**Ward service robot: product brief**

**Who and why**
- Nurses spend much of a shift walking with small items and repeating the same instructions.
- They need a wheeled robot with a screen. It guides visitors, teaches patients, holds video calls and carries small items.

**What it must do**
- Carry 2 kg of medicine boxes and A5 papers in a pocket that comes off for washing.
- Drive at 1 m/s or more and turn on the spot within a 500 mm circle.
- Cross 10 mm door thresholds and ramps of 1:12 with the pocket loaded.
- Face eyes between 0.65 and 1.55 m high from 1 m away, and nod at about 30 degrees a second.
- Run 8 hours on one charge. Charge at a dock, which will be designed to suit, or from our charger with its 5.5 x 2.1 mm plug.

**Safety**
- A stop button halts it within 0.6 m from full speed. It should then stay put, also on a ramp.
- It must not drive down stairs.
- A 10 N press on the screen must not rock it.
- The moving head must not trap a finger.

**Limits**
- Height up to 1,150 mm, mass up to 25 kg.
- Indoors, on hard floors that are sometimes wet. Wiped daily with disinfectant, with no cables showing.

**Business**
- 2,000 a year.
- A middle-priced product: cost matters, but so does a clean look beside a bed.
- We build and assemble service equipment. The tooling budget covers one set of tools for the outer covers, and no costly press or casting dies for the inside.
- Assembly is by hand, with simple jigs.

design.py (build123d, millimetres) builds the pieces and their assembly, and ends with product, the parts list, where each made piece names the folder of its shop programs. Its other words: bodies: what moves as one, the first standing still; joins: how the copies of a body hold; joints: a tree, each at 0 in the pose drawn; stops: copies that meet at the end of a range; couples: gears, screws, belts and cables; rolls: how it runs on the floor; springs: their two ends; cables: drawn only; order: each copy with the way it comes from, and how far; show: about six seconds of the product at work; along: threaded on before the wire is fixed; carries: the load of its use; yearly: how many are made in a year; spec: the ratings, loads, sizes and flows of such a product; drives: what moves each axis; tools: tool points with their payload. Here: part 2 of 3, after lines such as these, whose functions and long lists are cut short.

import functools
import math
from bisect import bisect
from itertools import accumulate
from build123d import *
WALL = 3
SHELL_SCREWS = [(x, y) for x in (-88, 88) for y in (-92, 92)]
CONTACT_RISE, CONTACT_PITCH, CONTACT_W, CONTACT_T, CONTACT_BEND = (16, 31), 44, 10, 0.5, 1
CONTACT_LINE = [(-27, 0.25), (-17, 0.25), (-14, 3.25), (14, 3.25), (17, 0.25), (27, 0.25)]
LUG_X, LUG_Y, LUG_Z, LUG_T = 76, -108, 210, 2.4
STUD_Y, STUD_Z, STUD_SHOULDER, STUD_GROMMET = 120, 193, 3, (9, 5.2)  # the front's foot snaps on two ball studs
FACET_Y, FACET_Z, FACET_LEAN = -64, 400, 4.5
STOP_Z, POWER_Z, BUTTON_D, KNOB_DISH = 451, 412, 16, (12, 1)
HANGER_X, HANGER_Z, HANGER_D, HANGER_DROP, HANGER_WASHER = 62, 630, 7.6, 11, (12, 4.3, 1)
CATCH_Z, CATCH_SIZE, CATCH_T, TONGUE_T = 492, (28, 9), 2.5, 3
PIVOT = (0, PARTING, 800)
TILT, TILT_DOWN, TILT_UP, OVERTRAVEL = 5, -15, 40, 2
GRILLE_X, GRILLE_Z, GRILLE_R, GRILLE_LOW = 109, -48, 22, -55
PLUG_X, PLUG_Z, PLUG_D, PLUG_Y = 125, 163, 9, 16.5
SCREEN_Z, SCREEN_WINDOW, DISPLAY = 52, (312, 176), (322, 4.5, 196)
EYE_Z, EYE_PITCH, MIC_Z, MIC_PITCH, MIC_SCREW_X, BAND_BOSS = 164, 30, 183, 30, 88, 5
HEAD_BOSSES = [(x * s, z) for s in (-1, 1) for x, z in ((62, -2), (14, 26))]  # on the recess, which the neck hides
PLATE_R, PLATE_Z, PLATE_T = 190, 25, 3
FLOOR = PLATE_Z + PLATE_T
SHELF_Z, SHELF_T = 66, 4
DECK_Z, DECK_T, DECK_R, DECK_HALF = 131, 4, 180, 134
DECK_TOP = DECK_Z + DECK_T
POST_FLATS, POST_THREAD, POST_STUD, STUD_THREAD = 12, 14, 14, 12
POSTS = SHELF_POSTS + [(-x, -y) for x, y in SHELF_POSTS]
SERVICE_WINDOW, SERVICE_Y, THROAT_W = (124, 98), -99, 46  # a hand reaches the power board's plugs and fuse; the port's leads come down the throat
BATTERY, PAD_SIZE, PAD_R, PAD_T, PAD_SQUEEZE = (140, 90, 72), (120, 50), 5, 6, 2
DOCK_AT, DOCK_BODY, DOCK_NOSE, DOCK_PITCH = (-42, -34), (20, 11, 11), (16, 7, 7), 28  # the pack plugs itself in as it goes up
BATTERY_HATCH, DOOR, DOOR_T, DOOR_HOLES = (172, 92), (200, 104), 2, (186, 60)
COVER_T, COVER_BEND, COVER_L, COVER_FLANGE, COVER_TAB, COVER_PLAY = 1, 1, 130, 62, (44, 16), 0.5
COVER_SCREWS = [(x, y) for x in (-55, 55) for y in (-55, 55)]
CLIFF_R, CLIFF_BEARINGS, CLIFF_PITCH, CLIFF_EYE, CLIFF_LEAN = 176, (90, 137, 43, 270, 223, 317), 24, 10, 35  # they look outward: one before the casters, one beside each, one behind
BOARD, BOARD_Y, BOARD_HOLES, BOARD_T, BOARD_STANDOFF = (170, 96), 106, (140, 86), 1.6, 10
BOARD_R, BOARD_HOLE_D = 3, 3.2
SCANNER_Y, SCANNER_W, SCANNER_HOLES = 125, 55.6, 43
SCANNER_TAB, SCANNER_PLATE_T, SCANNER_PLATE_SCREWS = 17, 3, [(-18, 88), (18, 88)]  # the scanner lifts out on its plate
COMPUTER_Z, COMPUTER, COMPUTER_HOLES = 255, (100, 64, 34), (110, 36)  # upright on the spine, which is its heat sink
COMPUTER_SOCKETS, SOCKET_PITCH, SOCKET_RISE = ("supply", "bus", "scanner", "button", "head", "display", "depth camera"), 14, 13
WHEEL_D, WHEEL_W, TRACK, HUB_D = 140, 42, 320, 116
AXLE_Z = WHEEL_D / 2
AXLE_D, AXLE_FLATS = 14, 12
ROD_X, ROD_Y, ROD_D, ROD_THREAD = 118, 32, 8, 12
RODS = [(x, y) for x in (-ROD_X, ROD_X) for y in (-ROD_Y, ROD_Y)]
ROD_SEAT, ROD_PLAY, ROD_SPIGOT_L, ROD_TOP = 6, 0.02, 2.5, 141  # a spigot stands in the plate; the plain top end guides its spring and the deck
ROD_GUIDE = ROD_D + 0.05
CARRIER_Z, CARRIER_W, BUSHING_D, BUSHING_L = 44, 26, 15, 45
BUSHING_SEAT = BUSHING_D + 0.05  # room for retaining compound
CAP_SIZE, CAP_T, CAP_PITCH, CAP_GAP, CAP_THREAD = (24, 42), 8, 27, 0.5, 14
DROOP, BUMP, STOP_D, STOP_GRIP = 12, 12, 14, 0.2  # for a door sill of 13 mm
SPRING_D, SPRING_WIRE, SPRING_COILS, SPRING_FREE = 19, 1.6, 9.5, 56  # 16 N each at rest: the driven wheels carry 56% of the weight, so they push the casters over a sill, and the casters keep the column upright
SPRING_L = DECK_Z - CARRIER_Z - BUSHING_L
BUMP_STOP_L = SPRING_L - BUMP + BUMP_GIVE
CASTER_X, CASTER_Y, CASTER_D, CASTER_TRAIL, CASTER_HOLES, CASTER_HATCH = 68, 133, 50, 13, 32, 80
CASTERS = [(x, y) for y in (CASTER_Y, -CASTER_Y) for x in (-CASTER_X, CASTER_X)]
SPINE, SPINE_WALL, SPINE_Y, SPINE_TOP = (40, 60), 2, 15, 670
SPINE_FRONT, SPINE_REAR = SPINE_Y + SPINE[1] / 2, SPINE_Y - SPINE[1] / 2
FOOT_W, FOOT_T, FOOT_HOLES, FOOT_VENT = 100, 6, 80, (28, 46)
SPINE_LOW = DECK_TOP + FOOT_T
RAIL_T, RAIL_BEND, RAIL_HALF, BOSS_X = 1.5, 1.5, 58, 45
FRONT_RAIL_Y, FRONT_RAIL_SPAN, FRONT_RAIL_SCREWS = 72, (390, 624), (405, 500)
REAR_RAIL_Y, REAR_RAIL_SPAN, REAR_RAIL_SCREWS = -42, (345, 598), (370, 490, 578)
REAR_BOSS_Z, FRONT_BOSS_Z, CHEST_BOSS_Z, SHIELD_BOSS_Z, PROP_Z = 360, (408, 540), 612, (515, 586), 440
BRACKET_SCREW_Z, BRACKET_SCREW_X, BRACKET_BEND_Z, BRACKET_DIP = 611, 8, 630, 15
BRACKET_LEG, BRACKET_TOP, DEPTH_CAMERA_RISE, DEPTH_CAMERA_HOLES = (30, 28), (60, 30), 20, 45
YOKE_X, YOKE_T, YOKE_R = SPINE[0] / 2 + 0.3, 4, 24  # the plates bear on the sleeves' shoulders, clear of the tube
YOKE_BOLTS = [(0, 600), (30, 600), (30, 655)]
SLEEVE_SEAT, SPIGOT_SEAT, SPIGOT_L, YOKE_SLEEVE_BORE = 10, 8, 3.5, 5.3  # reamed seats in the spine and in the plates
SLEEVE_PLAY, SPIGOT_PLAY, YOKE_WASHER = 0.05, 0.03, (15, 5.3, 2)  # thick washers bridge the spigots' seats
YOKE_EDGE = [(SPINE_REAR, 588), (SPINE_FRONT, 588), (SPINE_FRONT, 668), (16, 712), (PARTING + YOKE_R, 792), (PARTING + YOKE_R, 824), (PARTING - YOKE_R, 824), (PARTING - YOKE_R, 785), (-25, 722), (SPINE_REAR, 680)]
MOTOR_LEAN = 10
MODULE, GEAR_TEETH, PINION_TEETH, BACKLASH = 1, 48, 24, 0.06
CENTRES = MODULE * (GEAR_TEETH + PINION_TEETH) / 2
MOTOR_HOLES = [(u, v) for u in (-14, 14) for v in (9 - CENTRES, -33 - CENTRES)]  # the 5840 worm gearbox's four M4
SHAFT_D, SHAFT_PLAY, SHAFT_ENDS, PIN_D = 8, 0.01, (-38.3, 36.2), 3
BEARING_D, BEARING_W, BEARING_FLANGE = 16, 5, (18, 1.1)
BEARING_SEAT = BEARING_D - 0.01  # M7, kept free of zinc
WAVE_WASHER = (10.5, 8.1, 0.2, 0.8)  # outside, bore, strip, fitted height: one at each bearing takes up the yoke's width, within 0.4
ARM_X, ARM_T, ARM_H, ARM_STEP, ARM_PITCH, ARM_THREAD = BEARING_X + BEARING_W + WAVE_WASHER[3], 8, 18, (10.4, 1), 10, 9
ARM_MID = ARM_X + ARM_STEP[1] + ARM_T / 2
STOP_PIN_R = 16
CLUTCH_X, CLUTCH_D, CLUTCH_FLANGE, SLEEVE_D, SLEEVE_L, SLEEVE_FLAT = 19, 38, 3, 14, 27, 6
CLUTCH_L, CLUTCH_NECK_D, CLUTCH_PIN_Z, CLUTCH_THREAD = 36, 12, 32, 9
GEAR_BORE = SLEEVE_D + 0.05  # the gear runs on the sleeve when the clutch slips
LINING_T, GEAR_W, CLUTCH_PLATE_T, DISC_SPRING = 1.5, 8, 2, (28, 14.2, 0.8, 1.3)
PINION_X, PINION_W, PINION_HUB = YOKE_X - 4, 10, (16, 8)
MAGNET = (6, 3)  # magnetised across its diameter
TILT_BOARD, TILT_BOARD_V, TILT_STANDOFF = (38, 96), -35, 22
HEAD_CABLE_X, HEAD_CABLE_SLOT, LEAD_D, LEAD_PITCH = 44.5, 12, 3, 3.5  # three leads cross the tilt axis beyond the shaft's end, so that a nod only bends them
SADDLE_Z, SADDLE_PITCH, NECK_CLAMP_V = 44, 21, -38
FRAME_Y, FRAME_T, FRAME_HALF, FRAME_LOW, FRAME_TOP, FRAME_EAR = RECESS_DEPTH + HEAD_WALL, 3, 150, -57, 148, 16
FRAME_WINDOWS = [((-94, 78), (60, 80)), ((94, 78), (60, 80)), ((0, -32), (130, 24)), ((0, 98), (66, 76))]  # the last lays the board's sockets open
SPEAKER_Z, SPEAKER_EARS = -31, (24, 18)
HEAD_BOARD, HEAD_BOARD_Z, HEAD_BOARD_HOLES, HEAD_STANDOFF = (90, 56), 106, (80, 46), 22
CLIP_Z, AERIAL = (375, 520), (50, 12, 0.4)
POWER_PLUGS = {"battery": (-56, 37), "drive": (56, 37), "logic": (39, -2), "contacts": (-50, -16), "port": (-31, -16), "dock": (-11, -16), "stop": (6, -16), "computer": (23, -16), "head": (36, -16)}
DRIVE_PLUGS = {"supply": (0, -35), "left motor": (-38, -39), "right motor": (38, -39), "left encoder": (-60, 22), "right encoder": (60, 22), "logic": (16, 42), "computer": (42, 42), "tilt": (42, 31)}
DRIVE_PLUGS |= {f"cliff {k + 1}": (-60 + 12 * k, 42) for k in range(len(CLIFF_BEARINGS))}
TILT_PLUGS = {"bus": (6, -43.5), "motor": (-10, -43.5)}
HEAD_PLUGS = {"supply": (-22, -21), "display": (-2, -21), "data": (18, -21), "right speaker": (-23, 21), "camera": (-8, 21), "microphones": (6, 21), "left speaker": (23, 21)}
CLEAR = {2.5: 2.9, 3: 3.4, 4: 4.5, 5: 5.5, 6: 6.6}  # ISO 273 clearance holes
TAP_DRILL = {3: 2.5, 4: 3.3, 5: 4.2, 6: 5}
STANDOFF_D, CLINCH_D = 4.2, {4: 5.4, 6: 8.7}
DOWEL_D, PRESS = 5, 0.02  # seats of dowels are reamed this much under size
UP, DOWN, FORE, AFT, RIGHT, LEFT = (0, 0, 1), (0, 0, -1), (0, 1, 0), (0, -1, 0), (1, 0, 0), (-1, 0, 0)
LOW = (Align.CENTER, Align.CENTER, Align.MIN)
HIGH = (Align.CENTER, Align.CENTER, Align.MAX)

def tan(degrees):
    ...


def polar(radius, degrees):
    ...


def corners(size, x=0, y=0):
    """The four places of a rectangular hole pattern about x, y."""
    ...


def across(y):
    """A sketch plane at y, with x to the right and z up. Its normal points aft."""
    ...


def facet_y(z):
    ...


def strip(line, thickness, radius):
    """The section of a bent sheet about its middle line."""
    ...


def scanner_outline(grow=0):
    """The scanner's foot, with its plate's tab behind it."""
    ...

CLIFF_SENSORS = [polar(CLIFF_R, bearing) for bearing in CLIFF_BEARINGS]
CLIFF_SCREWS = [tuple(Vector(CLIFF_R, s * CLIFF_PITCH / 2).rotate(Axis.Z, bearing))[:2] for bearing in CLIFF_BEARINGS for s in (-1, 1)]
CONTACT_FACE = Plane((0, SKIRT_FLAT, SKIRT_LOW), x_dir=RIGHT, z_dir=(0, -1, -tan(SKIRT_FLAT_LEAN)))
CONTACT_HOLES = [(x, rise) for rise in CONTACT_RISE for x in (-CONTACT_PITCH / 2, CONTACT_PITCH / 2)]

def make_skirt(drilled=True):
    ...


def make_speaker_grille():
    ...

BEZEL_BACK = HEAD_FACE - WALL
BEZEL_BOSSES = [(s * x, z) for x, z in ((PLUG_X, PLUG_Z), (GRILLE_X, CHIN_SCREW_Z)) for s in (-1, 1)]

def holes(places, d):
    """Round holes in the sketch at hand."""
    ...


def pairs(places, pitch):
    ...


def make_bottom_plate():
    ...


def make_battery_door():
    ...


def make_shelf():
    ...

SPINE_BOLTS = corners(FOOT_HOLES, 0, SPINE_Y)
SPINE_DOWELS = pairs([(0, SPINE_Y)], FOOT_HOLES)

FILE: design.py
def make_deck():
    with BuildPart() as deck:
        with BuildSketch() as outline:
            Circle(DECK_R)
            Rectangle(2 * DECK_HALF, 2 * DECK_R + 2, mode=Mode.INTERSECT)
            fillet(outline.vertices().filter_by(lambda v: abs(v.X) > DECK_HALF - 1), 10)
            with Locations((0, SERVICE_Y)):
                RectangleRounded(*SERVICE_WINDOW, 15, mode=Mode.SUBTRACT)
                Rectangle(THROAT_W, DECK_R, align=(Align.CENTER, Align.MAX), mode=Mode.SUBTRACT)
            fillet(outline.vertices().filter_by(lambda v: abs(abs(v.X) - THROAT_W / 2) < 0.1), 3)
            holes(POSTS, CLEAR[6])
            holes(RODS, ROD_GUIDE)
            holes(SPINE_BOLTS, CLINCH_D[6])
            holes(SPINE_DOWELS, DOWEL_D - PRESS)
            holes(corners(SCANNER_HOLES, 0, SCANNER_Y), CLEAR[5])  # the heads of the scanner's screws locate it
            holes(SHELL_SCREWS + SCANNER_PLATE_SCREWS, 4)
        extrude(amount=DECK_T)
    return deck.part


def make_scanner_plate():
    with BuildPart() as plate:
        with BuildSketch():
            add(scanner_outline())
            holes(corners(SCANNER_HOLES, 0, SCANNER_Y), CLEAR[2.5])
            holes(SCANNER_PLATE_SCREWS, CLEAR[4])
        extrude(amount=SCANNER_PLATE_T)
    return plate.part


LOWER_POST_L, UPPER_POST_L = SHELF_Z - FLOOR, DECK_Z - SHELF_Z - SHELF_T


def tapped_holes(planes, thread, depth):
    """Blind threads in the part at hand."""
    with Locations(*planes):
        Hole(TAP_DRILL[thread] / 2, depth + 3)
        Hole(thread / 2, depth)


def make_lower_post():
    """Its stud holds the shelf, which so comes out from below with its board and casters."""
    with BuildPart() as post:
        with BuildSketch():
            RegularPolygon(POST_FLATS / 2, 6, major_radius=False)
        extrude(amount=LOWER_POST_L)
        Cylinder(6 / 2, LOWER_POST_L + POST_STUD, align=LOW)  # M6
        chamfer(post.edges().group_by(Axis.Z)[-1], 0.6)
        tapped_holes([-Plane.XY], 5, POST_THREAD)
    return post.part


def make_upper_post():
    with BuildPart() as post:
        with BuildSketch():
            RegularPolygon(POST_FLATS / 2, 6, major_radius=False)
        extrude(amount=UPPER_POST_L)
        tapped_holes([Plane.XY.offset(UPPER_POST_L), -Plane.XY], 6, POST_THREAD)
    return post.part


COVER_TOP = BATTERY[2] - PLATE_T + PAD_T - PAD_SQUEEZE + COVER_T / 2
COVER_SIDE, COVER_END = (size / 2 + COVER_PLAY + COVER_T / 2 for size in BATTERY[1::-1])
COVER_LINE = [(-COVER_FLANGE, COVER_T / 2), (-COVER_SIDE, COVER_T / 2), (-COVER_SIDE, COVER_TOP), (COVER_SIDE, COVER_TOP), (COVER_SIDE, COVER_T / 2), (COVER_FLANGE, COVER_T / 2)]
COVER_TAB_LINE = [(-COVER_END, COVER_TOP - COVER_TAB[1]), (-COVER_END, COVER_TOP), (COVER_END, COVER_TOP), (COVER_END, COVER_TOP - COVER_TAB[1])]


DOCK_SCREWS = pairs([DOCK_AT], DOCK_PITCH)


def dock_cutout():
    with BuildSketch() as cutout:
        with Locations(DOCK_AT):
            RectangleRounded(DOCK_NOSE[0] + 2, DOCK_NOSE[1] + 2, 1)
        with Locations(*DOCK_SCREWS):
            Circle(CLEAR[3] / 2)
    return cutout.sketch


def make_battery_cover():
    with BuildPart() as cover:
        extrude(Plane.YZ * strip(COVER_LINE, COVER_T, COVER_BEND), amount=COVER_L / 2, both=True)
        extrude(Plane.XZ * strip(COVER_TAB_LINE, COVER_T, COVER_BEND), amount=COVER_TAB[0] / 2, both=True)
        with Locations(*[(x, y, COVER_T) for x, y in COVER_SCREWS]):
            Hole(CLEAR[3] / 2, COVER_T)
        extrude(Plane.XY.offset(COVER_TOP) * dock_cutout(), amount=COVER_T, both=True, mode=Mode.SUBTRACT)
    return cover.part


def make_battery_pad():
    """Soft polyurethane foam, squeezed by a third: it presses the pack on its door with 60 N."""
    with BuildPart() as pad:
        with BuildSketch():
            RectangleRounded(*PAD_SIZE, PAD_R)
        extrude(amount=PAD_T)
    return pad.part


def make_charge_contact():
    with BuildPart() as contact:
        extrude(Plane.XZ * strip(CONTACT_LINE, CONTACT_T, CONTACT_BEND), amount=CONTACT_W / 2, both=True)
        with Locations(*pairs([(0, 0)], CONTACT_PITCH)):
            Hole(CLEAR[3] / 2)
    return contact.part


# ---------------------------------------------------------------- Wheel springing

AXLE_SEAT = AXLE_Z - AXLE_FLATS / 2 - CARRIER_Z
CAP_SEAT = AXLE_SEAT + AXLE_FLATS - CAP_GAP
CAP_SCREWS = [(0, -CAP_PITCH / 2), (0, CAP_PITCH / 2)]


def make_wheel_carrier():
    with BuildPart() as carrier:
        with BuildSketch():
            SlotCenterToCenter(2 * ROD_Y, CARRIER_W, rotation=90)
            holes([(0, -ROD_Y), (0, ROD_Y)], BUSHING_SEAT)  # for LM8LUU bushings
        extrude(amount=BUSHING_L)
        chamfer(carrier.edges().filter_by(GeomType.CIRCLE).filter_by(lambda e: e.radius < CARRIER_W / 2 - 1).group_by(Axis.Z)[-1], 0.5)
        with Locations((0, 0, CAP_SEAT)):
            Box(CARRIER_W, CAP_SIZE[1] + 2, BUSHING_L, align=LOW, mode=Mode.SUBTRACT)
        with Locations((0, 0, AXLE_SEAT)):
            Box(CARRIER_W, AXLE_D + 0.1, BUSHING_L, align=LOW, mode=Mode.SUBTRACT)
        tapped_holes([(x, y, CAP_SEAT) for x, y in CAP_SCREWS], 5, CAP_THREAD)
    return carrier.part


def make_axle_cap():
    with BuildPart() as cap:
        with BuildSketch():
            RectangleRounded(*CAP_SIZE, 3)
            holes(CAP_SCREWS, CLEAR[5])
        extrude(amount=CAP_T)
    return cap.part


ROD_L = ROD_TOP - FLOOR + ROD_SPIGOT_L


def make_guide_rod():
    """Along z, from the spigot's end."""
    with BuildPart() as rod:
        Cylinder((ROD_SEAT - ROD_PLAY) / 2, ROD_SPIGOT_L, align=LOW)
        with Locations((0, 0, ROD_SPIGOT_L)):
            Cylinder(ROD_D / 2, ROD_L - ROD_SPIGOT_L, align=LOW)
        ends = rod.edges().filter_by(GeomType.CIRCLE).group_by(Axis.Z)
        chamfer(ends[-1], 1)
        chamfer(rod.edges().filter_by(GeomType.CIRCLE).group_by(Axis.Z)[0], 0.3)
        tapped_holes([-Plane.XY], 4, ROD_THREAD)
    return rod.part


def sleeve(outer, inner, length):
    with BuildPart() as tube:
        with BuildSketch():
            Circle(outer / 2)
            Circle(inner / 2, mode=Mode.SUBTRACT)
        extrude(amount=length)
    return tube.part


def make_wheel_spring():
    return sleeve(SPRING_D, SPRING_D - 2 * SPRING_WIRE, SPRING_L)


def make_bump_stop():
    return sleeve(STOP_D, ROD_D - STOP_GRIP, BUMP_STOP_L)


def make_droop_stop():
    return sleeve(STOP_D, ROD_D - STOP_GRIP, CARRIER_Z - FLOOR - DROOP)


# ---------------------------------------------------------------- Spine and rails

SPINE_PILOT_D = 3.3  # for ST4.2 sheet metal screws, which strip from this wall at 1.4 kN
FRONT_PILOTS = [(0, z) for z in FRONT_RAIL_SCREWS] + pairs([(0, BRACKET_SCREW_Z)], 2 * BRACKET_SCREW_X)
REAR_PILOTS = [(0, z) for z in REAR_RAIL_SCREWS]
SIDE_PILOTS = corners(COMPUTER_HOLES[::-1], SPINE_Y, COMPUTER_Z)


def make_spine():
    with BuildPart() as spine:
        with BuildSketch(Plane.XY.offset(SPINE_LOW)):
            with Locations((0, SPINE_Y)):
                Rectangle(*SPINE)
                Rectangle(SPINE[0] - 2 * SPINE_WALL, SPINE[1] - 2 * SPINE_WALL, mode=Mode.SUBTRACT)
        extrude(amount=SPINE_TOP - SPINE_LOW)
        for plane, places in ((across(SPINE_FRONT), FRONT_PILOTS), (across(SPINE_REAR), REAR_PILOTS), (Plane.YZ.offset(SPINE[0] / 2), SIDE_PILOTS)):
            with BuildSketch(plane):
                with Locations(*places):
                    Circle(SPINE_PILOT_D / 2)
            extrude(amount=SPINE_WALL, both=True, mode=Mode.SUBTRACT)
        with BuildSketch(Plane.YZ):
            with Locations(*YOKE_BOLTS):
                Circle(SLEEVE_SEAT / 2)
        extrude(amount=SPINE[0], both=True, mode=Mode.SUBTRACT)
    return spine.part


def make_spine_foot():
    with BuildPart() as foot:
        with BuildSketch():
            with Locations((0, SPINE_Y)):
                RectangleRounded(FOOT_W, FOOT_W, 10)
                RectangleRounded(*FOOT_VENT, 8, mode=Mode.SUBTRACT)
            holes(SPINE_BOLTS, CLEAR[6])
            holes(SPINE_DOWELS, DOWEL_D + 0.1)
        extrude(amount=FOOT_T)
    return foot.part


def rail_line(web_y, flange_y):
    """The middle line of a hat section, from the spine's face out to the shell's bosses."""
    out = math.copysign(RAIL_T / 2, flange_y - web_y)
    leg = (SPINE[0] - RAIL_T) / 2
    return [(-RAIL_HALF, flange_y - out), (-leg, flange_y - out), (-leg, web_y + out), (leg, web_y + out), (leg, flange_y - out), (RAIL_HALF, flange_y - out)]


def flange_holes(heights, d):
    return [(x, z, d) for z in heights for x in (-BOSS_X, BOSS_X)]


FRONT_RAIL = rail_line(SPINE_FRONT, FRONT_RAIL_Y), FRONT_RAIL_SPAN, [(x, z, CLEAR[4]) for x, z in FRONT_PILOTS] + flange_holes((*FRONT_BOSS_Z, CHEST_BOSS_Z), CLEAR[3])
REAR_RAIL = rail_line(SPINE_REAR, REAR_RAIL_Y), REAR_RAIL_SPAN, (
    [(x, z, CLEAR[4]) for x, z in REAR_PILOTS] + flange_holes([REAR_BOSS_Z], CLEAR[3]) + flange_holes(SHIELD_BOSS_Z, CLINCH_D[4]) + flange_holes(FRONT_BOSS_Z, 12)  # the wide ones pass a screwdriver
)


def rail(line, span, bores):
    with BuildPart() as hat:
        extrude(Plane.XY.offset(span[0]) * strip(line, RAIL_T, RAIL_BEND), amount=span[1] - span[0], dir=UP)
        with BuildSketch(Plane.XZ):
            for x, z, d in bores:
                with Locations((x, z)):
                    Circle(d / 2)
        extrude(amount=FRONT_RAIL_Y, both=True, mode=Mode.SUBTRACT)
    return hat.part


def make_front_rail():
    return rail(*FRONT_RAIL)


def make_rear_rail():
    return rail(*REAR_RAIL)


BRACKET_Y = SPINE_FRONT + 1.5 * RAIL_T
BRACKET_SEAT = Plane((0, BRACKET_Y, BRACKET_BEND_Z), x_dir=LEFT, z_dir=(0, 1, -tan(BRACKET_DIP)))
BRACKET_NECK = 8  # the narrow leg runs this far past the bend
BRACKET_LINE = [(BRACKET_Y, BRACKET_BEND_Z - BRACKET_LEG[1]), (BRACKET_Y, BRACKET_BEND_Z), tuple(BRACKET_SEAT.from_local_coords((0, BRACKET_TOP[1], 0)))[1:]]


def make_camera_bracket():
    with BuildPart() as bracket:
        extrude(Plane.YZ * strip(BRACKET_LINE, RAIL_T, RAIL_BEND), amount=BRACKET_LEG[0] / 2, both=True)
        with BuildSketch(BRACKET_SEAT):
            with Locations((0, (BRACKET_TOP[1] + BRACKET_NECK) / 2)):
                RectangleRounded(BRACKET_TOP[0], BRACKET_TOP[1] - BRACKET_NECK, 3)
            holes(pairs([(0, DEPTH_CAMERA_RISE)], DEPTH_CAMERA_HOLES), CLEAR[3])
        extrude(amount=RAIL_T / 2, both=True)
        with Locations(*[across(BRACKET_Y - RAIL_T) * Pos(x, z) for x, z in FRONT_PILOTS[-2:]]):
            Hole(CLEAR[4] / 2, 2 * RAIL_T)
    return bracket.part


# ---------------------------------------------------------------- Tilt unit


def leaned(u, v):
    """The y and z of a place on the motor's line, which leans back from the tilt axis."""
    place = Vector(u, v).rotate(Axis.Z, -MOTOR_LEAN)
    return PIVOT[1] + place.X, PIVOT[2] + place.Y


def make_yoke_plate():
    """Drawn flat: x is the robot's y, and y its height."""
    swing = Edge.make_circle(STOP_PIN_R, Plane(origin=PIVOT[1:]), TILT_DOWN - OVERTRAVEL + 0.5, TILT_UP + OVERTRAVEL - 0.5)
    with BuildPart() as plate:
        with BuildSketch() as outline:
            Polygon(*YOKE_EDGE, align=None)
            fillet(outline.vertices().group_by(Axis.Y)[-1], YOKE_R - 4)
            fillet([v for v in outline.vertices() if v.Y < PIVOT[2]], 8)
            holes([PIVOT[1:]], BEARING_SEAT)  # for an F688 bearing
            holes([leaned(0, -CENTRES)], 14)
            holes([leaned(u, v) for u, v in MOTOR_HOLES], STANDOFF_D)
            holes(YOKE_BOLTS, SPIGOT_SEAT)
            SlotArc(swing, DOWEL_D + 0.3, mode=Mode.SUBTRACT)
        extrude(amount=YOKE_T)
    return plate.part


YOKE_SLEEVE_L = 2 * (YOKE_X + SPIGOT_L)


def make_yoke_sleeve():
    """Bonded in the spine, it spaces the yoke's plates by its shoulders and locates them by its spigots."""
    with BuildPart() as spacer:
        Cylinder((SPIGOT_SEAT - SPIGOT_PLAY) / 2, YOKE_SLEEVE_L, align=LOW)
        chamfer(spacer.edges().filter_by(GeomType.CIRCLE), 0.4)
        with Locations((0, 0, SPIGOT_L)):
            Cylinder((SLEEVE_SEAT - SLEEVE_PLAY) / 2, 2 * YOKE_X, align=LOW)
        Hole(YOKE_SLEEVE_BORE / 2)
    return spacer.part


def make_tilt_shaft():
    """Along z, from the magnet's end."""
    with BuildPart() as shaft:
        Cylinder((SHAFT_D - SHAFT_PLAY) / 2, SHAFT_ENDS[1] - SHAFT_ENDS[0], align=LOW)  # g6
        chamfer(shaft.edges().filter_by(GeomType.CIRCLE), 0.3)
        Cylinder(MAGNET[0] / 2 + 0.025, MAGNET[1] - 1, align=LOW, mode=Mode.SUBTRACT)
        with Locations(*[Location((0, 0, x - SHAFT_ENDS[0]), (90, 0, 0)) for x in SHAFT_PINS]):
            Hole(PIN_D / 2)
    return shaft.part


SHAFT_PINS = (-ARM_MID, CLUTCH_X - CLUTCH_PIN_Z, ARM_MID)


def make_clutch_hub():
    with BuildPart() as hub:
        Cylinder(CLUTCH_D / 2, CLUTCH_FLANGE, align=LOW)
        Cylinder(SLEEVE_D / 2, SLEEVE_L, align=LOW)  # M14 x 1 at its end
        Cylinder(CLUTCH_NECK_D / 2, CLUTCH_L, align=LOW)
        Hole(SHAFT_D / 2)  # H7
        ends = hub.edges().filter_by(GeomType.CIRCLE).group_by(Axis.Z)
        chamfer([*ends[-1], ends[2].sort_by(SortBy.RADIUS)[-1]], 0.5)
        with Locations((SLEEVE_FLAT, 0, CLUTCH_FLAT_Z)):  # the flat that carries the pressure plate
            Box(SLEEVE_D, SLEEVE_D, CLUTCH_L, align=(Align.MIN, Align.CENTER, Align.MIN), mode=Mode.SUBTRACT)
        with Locations(Location((0, 0, CLUTCH_PIN_Z), (0, 90, 0))):
            Hole((PIN_D - PRESS) / 2)
    return hub.part


# Along the hub: lining, gear, lining, pressure plate, three disc springs in series, nut.
# The nut is set to 680 N, at which the clutch slips at 4 N m, and is locked with thread compound.
CLUTCH_STACK = list(accumulate((CLUTCH_FLANGE, LINING_T, GEAR_W, LINING_T, CLUTCH_PLATE_T, *[DISC_SPRING[3]] * 3)))
CLUTCH_FLAT_Z = CLUTCH_STACK[3] - 0.5


def make_clutch_plate():
    with BuildPart() as plate:
        with BuildSketch() as bore:
            Circle(SLEEVE_D / 2 + 0.1)
            split(bisect_by=Plane.YZ.offset(SLEEVE_FLAT + 0.1), keep=Keep.BOTTOM)
        Cylinder(CLUTCH_D / 2, CLUTCH_PLATE_T, align=LOW)
        extrude(bore.sketch, amount=CLUTCH_PLATE_T, mode=Mode.SUBTRACT)
    return plate.part


def spur_gear(teeth):
    """An involute outline of 20 degrees, with a tooth on +x."""
    pitch = MODULE * teeth / 2
    base, root, tip = pitch * math.cos(math.radians(20)), pitch - 1.25 * MODULE, pitch + MODULE
    involute = lambda r: math.degrees(math.tan(math.acos(min(base / r, 1))) - math.acos(min(base / r, 1)))
    half = lambda r: math.degrees((math.pi * MODULE / 2 - BACKLASH) / (2 * pitch)) + involute(pitch) - involute(r)
    with BuildSketch() as outline:
        with BuildLine():
            for k in range(teeth):
                middle = 360 * k / teeth
                for s in (-1, 1):
                    start = max(base, root)
                    ThreePointArc(*[polar(r, middle + s * half(r)) for r in (start, (start + tip) / 2, tip)])
                    if base > root:
                        Line(polar(root, middle + s * half(root)), polar(base, middle + s * half(base)))
                ThreePointArc(*[polar(tip, middle + s * half(tip)) for s in (-1, 0, 1)])
                ThreePointArc(*[polar(root, middle + a) for a in (half(root), 180 / teeth, 360 / teeth - half(root))])
        make_face()
    return outline.sketch


def make_tilt_gear():
    with BuildPart() as gear:
        extrude(spur_gear(GEAR_TEETH), amount=GEAR_W)
        Hole(GEAR_BORE / 2)
    return gear.part


def make_tilt_pinion():
    with BuildPart() as pinion:
        extrude(spur_gear(PINION_TEETH), amount=PINION_W)
        Cylinder(PINION_HUB[0] / 2, PINION_W + PINION_HUB[1], align=LOW)
        Hole(SHAFT_D / 2)  # H7
        chamfer(pinion.edges().filter_by(GeomType.CIRCLE).group_by(Axis.Z)[-1], 0.5)
        with Locations(Plane((PINION_HUB[0] / 2, 0, PINION_W + PINION_HUB[1] / 2), z_dir=RIGHT)):
            Hole(4 / 2, PINION_HUB[0] / 2)
    return pinion.part


def make_head_arm():
    """Drawn flat: x points to the head, and the step that meets the bearing lies on top."""
    with BuildPart() as arm:
        with BuildSketch():
            Circle(ARM_H / 2)
            Rectangle(FRAME_Y, ARM_H, align=(Align.MIN, Align.CENTER))
        extrude(amount=ARM_T)
        Cylinder(ARM_STEP[0] / 2, ARM_T + ARM_STEP[1], align=LOW)
        Hole(SHAFT_D / 2)  # H7
        with Locations((STOP_PIN_R, 0)):
            Hole((DOWEL_D - PRESS) / 2)
        with Locations(Location((0, 0, ARM_T / 2), (90, 0, 0))):
            Hole((PIN_D - PRESS) / 2)
        tapped_holes([Plane((FRAME_Y, s * ARM_PITCH / 2, ARM_T / 2), z_dir=RIGHT) for s in (-1, 1)], 4, ARM_THREAD)
    return arm.part


ARM_SCREWS = corners((2 * ARM_MID, ARM_PITCH))
SADDLE_SCREWS = pairs([(HEAD_CABLE_X, SADDLE_Z)], SADDLE_PITCH)
SPEAKER_SCREWS = pairs([(x, SPEAKER_Z + SPEAKER_EARS[1]) for x in (-GRILLE_X, GRILLE_X)], SPEAKER_EARS[0])


def make_head_frame():
    """Drawn flat: y is the head's height."""
    with BuildPart() as frame:
        with BuildSketch():
            with Locations((0, (FRAME_LOW + FRAME_TOP) / 2)):
                RectangleRounded(2 * FRAME_HALF, FRAME_TOP - FRAME_LOW, 16)
            for x, z in BEZEL_BOSSES[:2]:
                SlotCenterPoint((x, FRAME_TOP), (x, z), FRAME_EAR)
            for place, size in FRAME_WINDOWS:
                with Locations(place):
                    RectangleRounded(*size, 8, mode=Mode.SUBTRACT)
            with Locations((HEAD_CABLE_X, 16)):
                RectangleRounded(HEAD_CABLE_SLOT, 30, 3, mode=Mode.SUBTRACT)
            holes(ARM_SCREWS, CLEAR[4])
            holes(BEZEL_BOSSES + HEAD_BOSSES, CLEAR[3])
            holes(corners(HEAD_BOARD_HOLES, 0, HEAD_BOARD_Z), STANDOFF_D)
            holes(SPEAKER_SCREWS + SADDLE_SCREWS, 3)
        extrude(amount=FRAME_T)
    return frame.part


# ---------------------------------------------------------------- Circuit boards

TILT_BOARD_HOLES = [(u, v - TILT_BOARD_V) for u, v in MOTOR_HOLES]


def bare_board(size, places):
    with BuildPart() as board:
        with BuildSketch():
            RectangleRounded(*size, BOARD_R)
            holes(places, BOARD_HOLE_D)
        extrude(amount=BOARD_T)
    return board.part


def make_power_board():
    return bare_board(BOARD, corners(BOARD_HOLES))


def make_drive_board():
    return bare_board(BOARD, corners(BOARD_HOLES))


def make_tilt_board():
    return bare_board(TILT_BOARD, TILT_BOARD_HOLES)


def make_head_board():
    return bare_board(HEAD_BOARD, corners(HEAD_BOARD_HOLES))


# ---------------------------------------------------------------- Bought parts


def turned(*steps, bore=0):
    """A round part from steps (diameter, z from, z to)."""
    with BuildPart() as part:
        for d, low, high in steps:
            with Locations((0, 0, low)):
                Cylinder(d / 2, high - low, align=LOW)
        if bore:
            Hole(bore / 2)
    return part.part


SCREW_HEADS = {
    "ISO4762": {3: (5.5, 3), 4: (7, 4), 5: (8.5, 5), 6: (10, 6)},
    "ISO7380": {2.5: (4.7, 1.4), 3: (5.7, 1.65), 4: (7.6, 2.2), 5: (9.5, 2.75)},
    "TAPPING": {2.2: (4.2, 1.8), 2.9: (5.5, 2.4), 3.5: (6.6, 2.9), 4.2: (8, 3.5)},
}


@functools.cache
def screw(name):
    standard, size = name.split()
    d, length = map(float, size.lstrip("M").split("x"))
    head, height = SCREW_HEADS[standard][d]
    crown = {"ISO4762": 0.1 * d, "ISO7380": 0.55 * d, "TAPPING": 0.33 * d}[standard] / 1.2
    point = (0.8 * d, 0.4 * d) if standard == "TAPPING" else (0.12 * d, 0.12 * d)
    with BuildPart() as part:
        with BuildSketch(Plane.XZ):
            Polygon((0, -length), (d / 2 - point[1], -length), (d / 2, point[0] - length), (d / 2, 0), (head / 2, 0), (head / 2, height - crown), (head / 2 - crown, height), (0, height), align=None)
        revolve(axis=Axis.Z)
        with BuildSketch(Plane.XY.offset(height)):
            RegularPolygon(0.3 * d, 6, major_radius=False)
        extrude(amount=-height / 2, mode=Mode.SUBTRACT)
    return part.part


def nut(d, flats, height):
    with BuildPart() as part:
        with BuildSketch():
            RegularPolygon(flats / 2, 6, major_radius=False)
            Circle(d / 2, mode=Mode.SUBTRACT)
        extrude(amount=height)
    return part.part


def tapped(d, pitch, places, way, depth, male=False):
    """The threads of a bought unit."""
    return [{"male": male, "d": d, "pitch": pitch, "from": list(place), "to": list(Vector(place) + Vector(way) * depth)} for place in places]


AXLE_END, AXLE_SHOULDER = ROD_X - CARRIER_W / 2 - 2 - TRACK / 2, ROD_X + CARRIER_W / 2 - TRACK / 2


def make_motor_stator():
    """Along z, outboard up: the hollow axle with its flats, and the wound stator."""
    with BuildPart() as stator:
        add(turned((AXLE_D, AXLE_END, AXLE_SHOULDER), (20, AXLE_SHOULDER, WHEEL_W / 2 - 4), (HUB_D - 20, -12, 12)))
        with Locations((0, -AXLE_FLATS, AXLE_SHOULDER), (0, AXLE_FLATS, AXLE_SHOULDER)):
            Box(AXLE_D, AXLE_FLATS, AXLE_SHOULDER - AXLE_END, align=HIGH, mode=Mode.SUBTRACT)
        Cylinder(7 / 2, -AXLE_END, align=HIGH, mode=Mode.SUBTRACT)
    return stator.part


def make_motor_rotor():
    with BuildPart() as rotor:
        Cylinder(HUB_D / 2, WHEEL_W - 2)
        chamfer(rotor.edges().filter_by(GeomType.CIRCLE), 1)
        add(turned((HUB_D - 19, -13, 13), (20.05, -WHEEL_W / 2, WHEEL_W / 2 - 3.9)), mode=Mode.SUBTRACT)
        with Locations((0, 0, WHEEL_W / 2 - 1)):
            with PolarLocations(HUB_D / 2 - 6, 8):
                Hole(3, 2)
    return rotor.part


def make_tyre():
    with BuildPart() as tyre:
        Cylinder(WHEEL_D / 2, WHEEL_W)
        fillet(tyre.edges().filter_by(GeomType.CIRCLE), 9)
        Hole(HUB_D / 2)
    return tyre.part


CASTER_PLATE_T, CASTER_RACE_Z, CASTER_W = 2, SHELF_Z - 6, 20


def make_caster_plate():
    with BuildPart() as plate:
        with BuildSketch(Plane.XY.offset(SHELF_Z)):
            RectangleRounded(CASTER_HOLES + 10, CASTER_HOLES + 10, 5)
            holes(corners(CASTER_HOLES), CLEAR[4])
        extrude(amount=-CASTER_PLATE_T)
        add(turned((30, CASTER_RACE_Z, SHELF_Z), (10, CASTER_RACE_Z - 4.1, SHELF_Z), (16, CASTER_RACE_Z - 6, CASTER_RACE_Z - 4.05)))
    return plate.part


def make_caster_fork():
    with BuildPart() as fork:
        with BuildSketch(Plane.YZ):
            with Locations((-CASTER_TRAIL, CASTER_D / 2)):
                Circle(7)
            with Locations((0, CASTER_RACE_Z - 2)):
                Rectangle(24, 4)
            make_hull()
        extrude(amount=CASTER_W / 2 + 2, both=True)
        with Locations((0, 0, CASTER_RACE_Z - 4)):
            Box(CASTER_W + 0.4, CASTER_D, CASTER_D, align=HIGH, mode=Mode.SUBTRACT)
        add(turned((30, CASTER_RACE_Z - 4, CASTER_RACE_Z)))
        Hole(10.05 / 2)
        with Locations((0, -CASTER_TRAIL, CASTER_D / 2)):
            Cylinder(3, CASTER_W + 4, rotation=(0, 90, 0))
    return fork.part


def make_caster_wheel():
    with BuildPart() as wheel:
        Cylinder(CASTER_D / 2, CASTER_W)
        fillet(wheel.edges().filter_by(GeomType.CIRCLE), 4)
        Hole(6.05 / 2)
    return wheel.part


def make_battery():
    with BuildPart() as pack:
        Box(*BATTERY, align=LOW)
        fillet(pack.edges(), 3)
        with Locations((*DOCK_AT, BATTERY[2])):  # the socket, with a lead-in
            Box(DOCK_NOSE[0] + 0.2, DOCK_NOSE[1] + 0.2, DOCK_NOSE[2] + 1, align=HIGH, mode=Mode.SUBTRACT)
        chamfer(pack.faces().sort_by(Axis.Z)[-1].inner_wires()[0].edges(), 1)
    return pack.part


DOCK_Z = FLOOR + COVER_TOP + COVER_T / 2


def make_battery_dock():
    with BuildPart() as dock:
        Box(*DOCK_NOSE[:2], DOCK_Z - PLATE_Z - BATTERY[2] + DOCK_NOSE[2], align=HIGH)
        chamfer(dock.edges().group_by(Axis.Z)[0], 1)
        Box(*DOCK_BODY, align=LOW)
        with BuildSketch():
            SlotCenterToCenter(DOCK_PITCH, 8)
            holes(pairs([(0, 0)], DOCK_PITCH), 3)
        extrude(amount=5)
    return dock.part


SOCKET_X = {name: (k - (len(COMPUTER_SOCKETS) - 1) / 2) * SOCKET_PITCH for k, name in enumerate(COMPUTER_SOCKETS)}
AERIAL_SOCKETS = (-20, -38)


def make_computer():
    """Its sockets lie in a row along the +y face, those of the aerials on the other."""
    with BuildPart() as computer:
        Box(*COMPUTER, align=LOW)
        with Locations((0, 0, COMPUTER[2])):
            with GridLocations(1, 8, 1, 7):
                Box(COMPUTER[0], 5, 8, align=HIGH, mode=Mode.SUBTRACT)
        with Locations(*[(x, COMPUTER[1] / 2, SOCKET_RISE) for x in SOCKET_X.values()]):
            Box(6, 2, 14, mode=Mode.SUBTRACT)
        with Locations(*[(x, -COMPUTER[1] / 2, SOCKET_RISE) for x in AERIAL_SOCKETS]):
            Cylinder(3, 2, rotation=(90, 0, 0), mode=Mode.SUBTRACT)
        with BuildSketch():
            RectangleRounded(COMPUTER_HOLES[0] + 10, COMPUTER_HOLES[1] + 12, 4)
            holes(corners(COMPUTER_HOLES), CLEAR[4])
        extrude(amount=2)
    return computer.part


def make_laser_scanner():
    with BuildPart() as scanner:
        with BuildSketch():
            RectangleRounded(SCANNER_W, SCANNER_W, 6)
        extrude(amount=22)
        Cylinder(23, 41, align=LOW)
        fillet(scanner.edges().group_by(Axis.Z)[-1], 3)
        with Locations(*corners(SCANNER_HOLES)):
            Cylinder(2.5 / 2, 6, align=LOW, mode=Mode.SUBTRACT)
    return scanner.part


def make_cliff_sensor():
    with BuildPart() as sensor:
        with BuildSketch():
            SlotCenterToCenter(CLIFF_PITCH, 8)
            holes(pairs([(0, 0)], CLIFF_PITCH), CLEAR[3])
        extrude(amount=2)
        Box(16, 11, 10, align=LOW)
        Cylinder(3, 7, rotation=(CLIFF_LEAN, 0, 0), mode=Mode.SUBTRACT)
    return sensor.part


def make_depth_camera():
    with BuildPart() as camera:
        with BuildSketch():
            SlotOverall(90, 25)
        extrude(amount=25)
        with Locations(*[(x, 0, 25) for x in (-28, -8, 12, 28)]):
            Hole(4.5, 1)
        with Locations(*pairs([(0, 0)], DEPTH_CAMERA_HOLES)):
            Cylinder(3 / 2, 5, align=LOW, mode=Mode.SUBTRACT)
    return camera.part


def make_gearmotor():
    """The output shaft points along -z; the motor hangs toward -y."""
    with BuildPart() as motor:
        with BuildSketch():
            with Locations((0, -14)):
                RectangleRounded(40, 58, 4)
        extrude(amount=36)
        with Locations(Plane((0, -43, 18.5), z_dir=AFT)):
            Cylinder(17.5, 57, align=LOW)
            Cylinder(15, 70, align=LOW)
        Cylinder(SHAFT_D / 2 + 0.01, 20, align=LOW, mode=Mode.SUBTRACT)
        with Locations(*[(u, v + CENTRES) for u, v in MOTOR_HOLES]):
            Cylinder(4 / 2, 8, align=LOW, mode=Mode.SUBTRACT)
    return motor.part


MOTOR_SHAFT_L = YOKE_X + YOKE_T - PINION_X + PINION_W + PINION_HUB[1]


def make_gearmotor_shaft():
    with BuildPart() as shaft:
        add(turned((SHAFT_D - SHAFT_PLAY, -MOTOR_SHAFT_L, 20)))
        with Locations((0, SHAFT_D - 1, -8)):
            Box(SHAFT_D, SHAFT_D, MOTOR_SHAFT_L, align=HIGH, mode=Mode.SUBTRACT)
    return shaft.part


def make_disc_spring():
    """DIN 2093 C 28, as pressed: the outer edge on z = 0."""
    outer, inner, thickness, height = DISC_SPRING
    with BuildPart() as spring:
        with BuildSketch(Plane.XZ):
            Polygon((outer / 2, 0), (outer / 2, thickness), (inner / 2, height), (inner / 2, height - thickness), align=None)
        revolve(axis=Axis.Z)
    return spring.part

def make_wave_washer():
    """As pressed: bowed between the bearing and the arm."""
    outer, inner, thickness, height = WAVE_WASHER
    with BuildPart() as washer:
        with BuildSketch(Plane.XZ):
            with BuildLine():
                for z in (0, thickness):
                    ThreePointArc((-outer / 2, z), (0, z + height - thickness), (outer / 2, z))
                for x in (-outer / 2, outer / 2):
                    Line((x, 0), (x, thickness))
            make_face()
        extrude(amount=outer, both=True)
        add(sleeve(outer - 0.02, inner, height), mode=Mode.INTERSECT)
    return washer.part


def make_stop_button():
    with BuildPart() as body:
        add(turned((BUTTON_D, -30, 0), (36, 0, 7)))
        add(turned((26, 2, 7), (10, -10, 2)), mode=Mode.SUBTRACT)
    return body.part


def make_stop_knob():
    with BuildPart() as knob:
        add(turned((10, -10, 7), (24, 7, 14)))
        fillet(knob.edges().group_by(Axis.Z)[-1], 4)
        radius = (KNOB_DISH[0] ** 2 / 4 + KNOB_DISH[1] ** 2) / (2 * KNOB_DISH[1])
        with Locations((0, 0, 14 - KNOB_DISH[1] + radius)):
            Sphere(radius, rotation=(90, 0, 0), mode=Mode.SUBTRACT)
    return knob.part


def push_button(d, rim, length):
    with BuildPart() as button:
        add(turned((d, -length, 0), (rim, 0, 1.5)))
        with BuildSketch(Plane.XY.offset(1.5)):
            Circle(d / 2 - 1)
            Circle(d / 2 - 2, mode=Mode.SUBTRACT)
        extrude(amount=-0.5, mode=Mode.SUBTRACT)
    return button.part


def make_charging_jack():
    with BuildPart() as jack:
        add(turned((6.5, -13, -8), (8, -8, 0), (10, 0, 2)))
        add(turned((5.6, -7, 2), bore=2.1), mode=Mode.SUBTRACT)
    return jack.part


def make_speaker():
    with BuildPart() as speaker:
        with BuildSketch():
            RectangleRounded(40, 26, 6)
        extrude(amount=12)
        with BuildSketch():
            with Locations((0, SPEAKER_EARS[1] - 2)):
                RectangleRounded(SPEAKER_EARS[0] + 8, 13, 3)
            holes(pairs([(0, SPEAKER_EARS[1])], SPEAKER_EARS[0]), CLEAR[3])
        extrude(amount=2)
        with Locations((0, 0, 12)):
            Cone(2, 10.5, 3, align=HIGH, mode=Mode.SUBTRACT)
    return speaker.part


def band_module(length, screws, nozzles, d):
    """A narrow board behind the bezel's top band, with a lens or with rubber boots that reach the bezel."""
    with BuildPart() as module:
        with BuildSketch():
            RectangleRounded(length, 12, 2)
            holes(pairs([(0, 0)], screws), 2.4)
        extrude(amount=-BOARD_T)
        with Locations(*[(x, 0) for x in nozzles]):
            Cylinder(d / 2, BAND_BOSS, align=LOW)
            with Locations((0, 0, BAND_BOSS)):
                Hole(d / 4, BAND_BOSS / 2)
    return module.part


def slab(width, height, thickness):
    with BuildPart() as part:
        with BuildSketch():
            RectangleRounded(width, height, 1)
        extrude(amount=thickness)
    return part.part


def make_stud_grommet():
    hole, bore = STUD_GROMMET
    return turned((hole + 3, -1.5, 0), (hole, 0, LUG_T), (hole + 2, LUG_T, LUG_T + 1.5), bore=bore)


def make_ball_stud():
    """Its tapping thread points along -z from a hexagon collar."""
    neck = STUD_SHOULDER + LUG_T + 1.5
    with BuildPart() as stud:
        add(turned((2.9, -9.5, 0), (STUD_GROMMET[1], 0, neck + 1)))
        with BuildSketch():
            RegularPolygon(7 / 2, 6, major_radius=False)
        extrude(amount=STUD_SHOULDER - 1.5)
        with Locations((0, 0, neck + 2)):
            Sphere(6.5 / 2)
    return stud.part


LEAD_BED = 3 * LEAD_PITCH


def make_lead_saddle():
    with BuildPart() as saddle:
        with BuildSketch():
            SlotCenterToCenter(SADDLE_PITCH, 8)
            holes(pairs([(0, 0)], SADDLE_PITCH), CLEAR[3])
        extrude(amount=1.5)
        Box(LEAD_BED + 2.4, 8, LEAD_D + 1, align=LOW)
        Box(LEAD_BED, 8, LEAD_D, align=LOW, mode=Mode.SUBTRACT)
    return saddle.part


def make_lead_clamp():
    with BuildPart() as clamp:
        Box(LEAD_BED + 8, 16, 1, align=LOW)
        Box(LEAD_BED + 3, 10, LEAD_D + 2, align=LOW)
        with Locations((0, 0, 1)):
            Box(LEAD_BED, 10, LEAD_D, align=LOW, mode=Mode.SUBTRACT)
    return clamp.part


def make_cable_clip():
    with BuildPart() as clip:
        Box(20, 14, 1.5, align=LOW)
        Box(18, 8, 10, align=LOW)
        with Locations((0, 0, 1.5)):
            Box(15, 8, 7, align=LOW, mode=Mode.SUBTRACT)
    return clip.part


# ---------------------------------------------------------------- Places


def facing(point, way, x_dir=None):
    """Sets a part's origin on point, with its z axis along way."""
    return Plane(point, x_dir=x_dir, z_dir=way).location


def on_level(places, z, way=UP):
    return [facing((x, y, z), way, RIGHT) for x, y in places]


def in_head(places, y, way=AFT):
    return [HEAD * facing((x, y, z), way, RIGHT if way == AFT else LEFT) for x, z in places]


def on_axis(x, way, x_dir=UP):
    """On the tilt axis, turned with the head."""
    return HEAD * facing((x, 0, 0), way, x_dir)


def on_facet(z, depth=0):
    return facing((0, facet_y(z), z), FACET_OUT, RIGHT) * Pos(0, 0, -depth)


HEAD = Location(PIVOT, (TILT, 0, 0))
HEAD_FORE, HEAD_UP = (0, *polar(1, TILT)), (0, *polar(1, TILT + 90))
HEAD_AFT = (0, *polar(1, TILT + 180))
FACET_OUT, FACET_UP = (0, *polar(1, 180 - FACET_LEAN)), (0, *polar(1, 90 - FACET_LEAN))
MOTOR_U, MOTOR_V, MOTOR_BACK = (0, *polar(1, -MOTOR_LEAN)), (0, *polar(1, 90 - MOTOR_LEAN)), (0, *polar(1, 180 - MOTOR_LEAN))
YOKE_OUT = YOKE_X + YOKE_T
MOTOR = facing((YOKE_OUT, *leaned(0, -CENTRES)), RIGHT, MOTOR_U)
PINION = facing((PINION_X, *leaned(0, -CENTRES)), LEFT, MOTOR_V)
CLUTCH = on_axis(CLUTCH_X, LEFT)
GEAR = facing((CLUTCH_X - CLUTCH_STACK[1], *PIVOT[1:]), LEFT, MOTOR_V) * Rot(0, 0, 180 / GEAR_TEETH)
WHEELS = [facing((s * TRACK / 2, 0, AXLE_Z), (s, 0, 0), (0, s, 0)) for s in (-1, 1)]
SHELVES = [Location((0, 0, SHELF_Z), (0, 0, turn)) for turn in (0, 180)]
BOARD_Z = SHELF_Z + BOARD_STANDOFF
BOARD_POSTS = corners(BOARD_HOLES, 0, BOARD_Y) + corners(BOARD_HOLES, 0, -BOARD_Y)
DRIVE_AT, POWER_AT = Pos(0, BOARD_Y, BOARD_Z), Pos(0, -BOARD_Y, BOARD_Z)
TILT_BOARD_X = -YOKE_X - TILT_STANDOFF - BOARD_T
TILT_AT = facing((TILT_BOARD_X, *leaned(0, TILT_BOARD_V)), RIGHT, MOTOR_U)
HEAD_BOARD_Y = FRAME_Y + FRAME_T - HEAD_STANDOFF
HEAD_BOARD_AT = in_head([(0, HEAD_BOARD_Z)], HEAD_BOARD_Y - BOARD_T, FORE)[0]
FRAME_FACE = FRAME_Y + FRAME_T
LEAD_Y = FRAME_FACE + LEAD_D / 2
COMPUTER_AT = facing((SPINE[0] / 2, SPINE_Y, COMPUTER_Z), RIGHT, UP)
SCANNER_Z = DECK_TOP + SCANNER_PLATE_T
DEPTH_CAMERA = BRACKET_SEAT.location * Pos(0, DEPTH_CAMERA_RISE, RAIL_T / 2)
CONTACT = CONTACT_FACE.location
CONTACT_OUT, CAMERA_OUT = tuple(CONTACT_FACE.z_dir), tuple(BRACKET_SEAT.z_dir)
CATCH_Y = facet_y(CATCH_Z) - TONGUE_T / math.cos(math.radians(FACET_LEAN))
DISPLAY_Y = BEZEL_BACK - DISPLAY[1]


def cable(d, colour, *route):
    """A lead along straight runs with round bends. A name among the points starts another body."""
    body, points = "chassis", []
    for item in route:
        if isinstance(item, str):
            body = item
        else:
            points.append((body, Vector(item)))
    ways = [(b[1] - a[1]).normalized() for a, b in zip(points, points[1:])]
    through = [(*points[0], ways[0])]
    for (body, corner), before, after in zip(points[1:], ways, ways[1:]):
        back = 3.6 * d * tan(before.get_angle(after) / 2) + 0.5
        through += [(body, corner - before * back, before), (body, corner + after * back, after)]
    through.append((*points[-1], ways[-1]))
    return {"d": d, "finish": f"{colour} rubber", "through": [[body, [round(v, 2) for v in point], [round(v, 3) for v in way]] for body, point, way in through]}


def spot(place, x=0, y=0, z=0):
    return tuple((place * Pos(x, y, z)).position)


def riser(board, plug, z, dx=0):
    """From a socket on a shelf's board straight up to the height z."""
    x, y, top = spot(board, plug[0] + dx, plug[1], BOARD_T + 6)
    return [(x, y, top), (x, y, z)]


def power(name, z, dx=0):
    return riser(POWER_AT, POWER_PLUGS[name], z, dx)


def drive(name, z):
    return riser(DRIVE_AT, DRIVE_PLUGS[name], z)


def computer(name, reach=46):
    """From a socket on the computer straight aft, past the length of its plug."""
    return [spot(COMPUTER_AT, SOCKET_X[name], COMPUTER[1] / 2 + y, SOCKET_RISE) for y in (-1, reach)]


def head_plug(name, y, pole=0):
    """From a socket on the head's board straight forward, to the depth y."""
    u, v = HEAD_PLUGS[name]
    return [spot(HEAD_BOARD_AT, u + pole, v, BOARD_T + rise) for rise in (4, y - HEAD_BOARD_Y)]


def tilt_plug(name):
    x, y = TILT_PLUGS[name]
    return [spot(TILT_AT, x, y, BOARD_T + 2.5), spot(TILT_AT, x, y - 30, BOARD_T + 2.5)]


def through_neck(k, y, z):
    """Lead k of three: from the height z up the spine's clips, through the clamp on the gearbox, across the tilt axis and up to the head's saddle."""
    x = HEAD_CABLE_X + (k - 2) * LEAD_PITCH
    return [(25, y, z), (25, y, 536 + 5 * k), (x - 15, -30, 592), (x - 15, -32, 620), (x, *leaned(-20.5, -143)), (x, *leaned(-22.5, -80)), (x, *leaned(-22.5, -4)), (x, *PIVOT[1:]), "head", spot(HEAD, x, LEAD_Y, 6)]


def copies(name, count, first=1):
    return [f"{name}-{k}" for k in range(first, first + count)]


def put(names, way=None, travel=40):
    return {"put": [names] if isinstance(names, str) else names} | ({"from": list(way), "travel": travel} if way else {})


def made(name, material, finish, **more):
    return {name: {"folder": name.lower().replace(" ", "_"), "material": material, "finish": finish, **more}}


def unit(name, finish, grams, material="ABS", **more):
    return {"bought": name, "finish": finish, "material": material, "grams": grams, **more}


# Machine screws without a lock nut come with a thread-locking patch.
FASTENERS = {
    "Post screw": "ISO7380 M5x12", "Post bolt": "ISO4762 M6x16", "Rod screw": "ISO7380 M4x10", "Cliff screw": "ISO7380 M3x5", "Cover screw": "ISO7380 M3x4",
    "Cap screw": "ISO4762 M5x20", "Caster screw": "ISO7380 M4x6", "Board screw": "ISO7380 M3x6", "Scanner screw": "ISO7380 M2.5x8", "Computer screw": "TAPPING 4.2x9.5",
    "Spine bolt": "ISO4762 M6x16", "Contact screw": "ISO7380 M3x10", "Shell screw": "ISO7380 M4x8", "Boss screw": "TAPPING 4.2x13", "Rail screw": "TAPPING 4.2x9.5",
    "Camera screw": "ISO7380 M3x5", "Yoke bolt": "ISO4762 M5x60", "Motor screw": "ISO7380 M4x10", "Shield screw": "ISO7380 M4x8", "Hanger screw": "TAPPING 3.5x13",
    "Bezel screw": "TAPPING 2.9x9.5", "Catch screw": "TAPPING 2.9x13", "Arm screw": "ISO7380 M4x10", "Speaker screw": "ISO7380 M3x5", "Band screw": "TAPPING 2.2x6.5",
    "Skirt screw": "ISO7380 M3x6", "Door screw": "ISO7380 M3x5", "Dock screw": "ISO7380 M3x5", "Plate screw": "ISO7380 M4x8", "Skin screw": "TAPPING 2.9x9.5",
    "Plug screw": "TAPPING 2.9x13", "Saddle screw": "ISO7380 M3x5",
}

if __name__ == "__main__":
    S = {name: screw(size) for name, size in FASTENERS.items()}
    shelf, lower_post, upper_post, guide_rod = make_shelf(), make_lower_post(), make_upper_post(), make_guide_rod()
    carrier, axle_cap, wheel_spring, bump_stop, droop_stop = make_wheel_carrier(), make_axle_cap(), make_wheel_spring(), make_bump_stop(), make_droop_stop()
    stator, rotor, tyre, bushing = make_motor_stator(), make_motor_rotor(), make_tyre(), sleeve(BUSHING_D, ROD_D + 0.02, BUSHING_L)
    caster_plate, caster_fork, caster_wheel = make_caster_plate(), make_caster_fork(), make_caster_wheel()
    cliff_sensor, contact, yoke_plate, head_arm, clip = make_cliff_sensor(), make_charge_contact(), make_yoke_plate(), make_head_arm(), make_cable_clip()
    grille, speaker, disc_spring, aerial = make_speaker_grille(), make_speaker(), make_disc_spring(), slab(*AERIAL)
    outer_ring = turned((BEARING_D, 0, BEARING_W), (BEARING_FLANGE[0], BEARING_W - BEARING_FLANGE[1], BEARING_W), bore=10.6)
    inner_ring, lining = sleeve(10.6, SHAFT_D, BEARING_W), sleeve(CLUTCH_D, SLEEVE_D + 0.2, LINING_T)
    standoff = {length: sleeve(STANDOFF_D, 3, length) for length in {BOARD_STANDOFF, TILT_STANDOFF, HEAD_STANDOFF}}
    clinch = {4: turned((CLINCH_D[4], -0.9, 0), (7.9, 0, 2), bore=4), 6: turned((CLINCH_D[6], -0.9, 0), (11, 0, 4), bore=6)}
    dowel, arm_pin, washer, plug = turned((DOWEL_D, 0, 12)), turned((PIN_D, 0, ARM_H)), sleeve(*HANGER_WASHER), turned((PLUG_D + 0.4, -5, 0))
    yoke_sleeve, yoke_washer, wave_washer, stud, stud_grommet = make_yoke_sleeve(), sleeve(*YOKE_WASHER), make_wave_washer(), make_ball_stud(), make_stud_grommet()
    m3_nut, m5_nut, m16_nut = nut(3, 5.5, 4), nut(5, 8, 6.2), nut(BUTTON_D, 24, 8)
    assembly = Compound(children=[
        Location((0, 0, PLATE_Z)) * make_bottom_plate(),  # Bottom plate-1
        *[at * lower_post for at in on_level(POSTS, FLOOR)],  # Lower post
        *[at * S["Post screw"] for at in on_level(POSTS, PLATE_Z, DOWN)],  # Post screw
        *[at * guide_rod for at in on_level(RODS, FLOOR - ROD_SPIGOT_L)],  # Guide rod
        *[at * S["Rod screw"] for at in on_level(RODS, PLATE_Z, DOWN)],  # Rod screw
        *[Location((x, y, FLOOR), (0, 0, bearing - 90)) * cliff_sensor for (x, y), bearing in zip(CLIFF_SENSORS, CLIFF_BEARINGS)],  # Cliff sensor
        *[at * S["Cliff screw"] for at in on_level(CLIFF_SCREWS, FLOOR + 2)],  # Cliff screw
        Location((0, 0, PLATE_Z)) * make_battery(),  # Battery-1
        Location((0, 0, PLATE_Z - DOOR_T)) * make_battery_door(),  # Battery door-1
        *[at * S["Door screw"] for at in on_level(corners(DOOR_HOLES), PLATE_Z - DOOR_T, DOWN)],  # Door screw
        Location((0, 0, PLATE_Z + BATTERY[2] - PAD_SQUEEZE)) * make_battery_pad(),  # Battery pad-1
        Location((0, 0, FLOOR)) * make_battery_cover(),  # Battery cover-1
        *[at * S["Cover screw"] for at in on_level(COVER_SCREWS, FLOOR + COVER_T)],  # Cover screw
        Location((*DOCK_AT, DOCK_Z)) * make_battery_dock(),  # Battery dock-1
        *[at * S["Dock screw"] for at in on_level(DOCK_SCREWS, DOCK_Z - COVER_T, DOWN)],  # Dock screw
        *[at * droop_stop for at in on_level(RODS, FLOOR)],  # Droop stop
        *[Location((x, 0, CARRIER_Z)) * carrier for x in (-ROD_X, ROD_X)],  # Wheel carrier
        *[at * bushing for at in on_level(RODS, CARRIER_Z)],  # Linear bushing
        *[at * stator for at in WHEELS],  # Motor stator
        *[at * rotor for at in WHEELS],  # Motor rotor
        *[at * tyre for at in WHEELS],  # Tyre
        *[Location((x, 0, AXLE_Z + AXLE_FLATS / 2)) * axle_cap for x in (-ROD_X, ROD_X)],  # Axle cap
        *[Location((x, y, AXLE_Z + AXLE_FLATS / 2 + CAP_T)) * S["Cap screw"] for x in (-ROD_X, ROD_X) for _, y in CAP_SCREWS],  # Cap screw
        *[at * bump_stop for at in on_level(RODS, DECK_Z - BUMP_STOP_L)],  # Bump stop
        *[at * wheel_spring for at in on_level(RODS, DECK_Z - SPRING_L)],  # Wheel spring
        *[at * shelf for at in SHELVES],  # Shelf
        *[at * standoff[BOARD_STANDOFF] for at in on_level(BOARD_POSTS, SHELF_Z)],  # Shelf standoff
        *[at * caster_plate for at in on_level(CASTERS, 0)],  # Caster plate
        *[at * caster_fork for at in on_level(CASTERS, 0)],  # Caster fork
        *[facing((x, y - CASTER_TRAIL, CASTER_D / 2), RIGHT) * caster_wheel for x, y in CASTERS],  # Caster wheel
        *[at * S["Caster screw"] for x, y in CASTERS for at in on_level(corners(CASTER_HOLES, x, y), SHELF_Z - CASTER_PLATE_T, DOWN)],  # Caster screw
        DRIVE_AT * make_drive_board(),  # Drive board-1
        POWER_AT * make_power_board(),  # Power board-1
        *[at * S["Board screw"] for at in on_level(BOARD_POSTS, BOARD_Z + BOARD_T)],  # Board screw
        *[at * upper_post for at in on_level(POSTS, SHELF_Z + SHELF_T)],  # Upper post
        Location((0, 0, DECK_Z)) * make_deck(),  # Deck-1
        *[at * clinch[6] for at in on_level(SPINE_BOLTS, DECK_Z, DOWN)],  # Deck nut
        *[at * dowel for at in on_level(SPINE_DOWELS, DECK_Z)],  # Dowel
        *[at * S["Post bolt"] for at in on_level(POSTS, DECK_TOP)],  # Post bolt
        Location((0, 0, DECK_TOP)) * make_scanner_plate(),  # Scanner plate-1
        Location((0, SCANNER_Y, SCANNER_Z)) * make_laser_scanner(),  # Laser scanner-1
        *[at * S["Scanner screw"] for at in on_level(corners(SCANNER_HOLES, 0, SCANNER_Y), DECK_TOP, DOWN)],  # Scanner screw
        *[at * S["Plate screw"] for at in on_level(SCANNER_PLATE_SCREWS, SCANNER_Z)],  # Plate screw
        COMPUTER_AT * make_computer(),  # Computer-1
        *[COMPUTER_AT * Pos(x, y, 2) * S["Computer screw"] for x, y in corners(COMPUTER_HOLES)],  # Computer screw
        Location((0, 0, DECK_TOP)) * make_spine_foot(),  # Spine foot-1
        Location() * make_spine(),  # Spine-1
        *[at * S["Spine bolt"] for at in on_level(SPINE_BOLTS, SPINE_LOW)],  # Spine bolt
        Location() * make_skirt(),  # Skirt-1
        *[CONTACT * Pos(0, rise) * contact for rise in CONTACT_RISE],  # Charge contact
        *[CONTACT * Pos(x, rise, CONTACT_T) * S["Contact screw"] for x, rise in CONTACT_HOLES],  # Contact screw
        *[CONTACT * facing((x, rise, -WALL), DOWN) * m3_nut for x, rise in CONTACT_HOLES],  # Contact nut
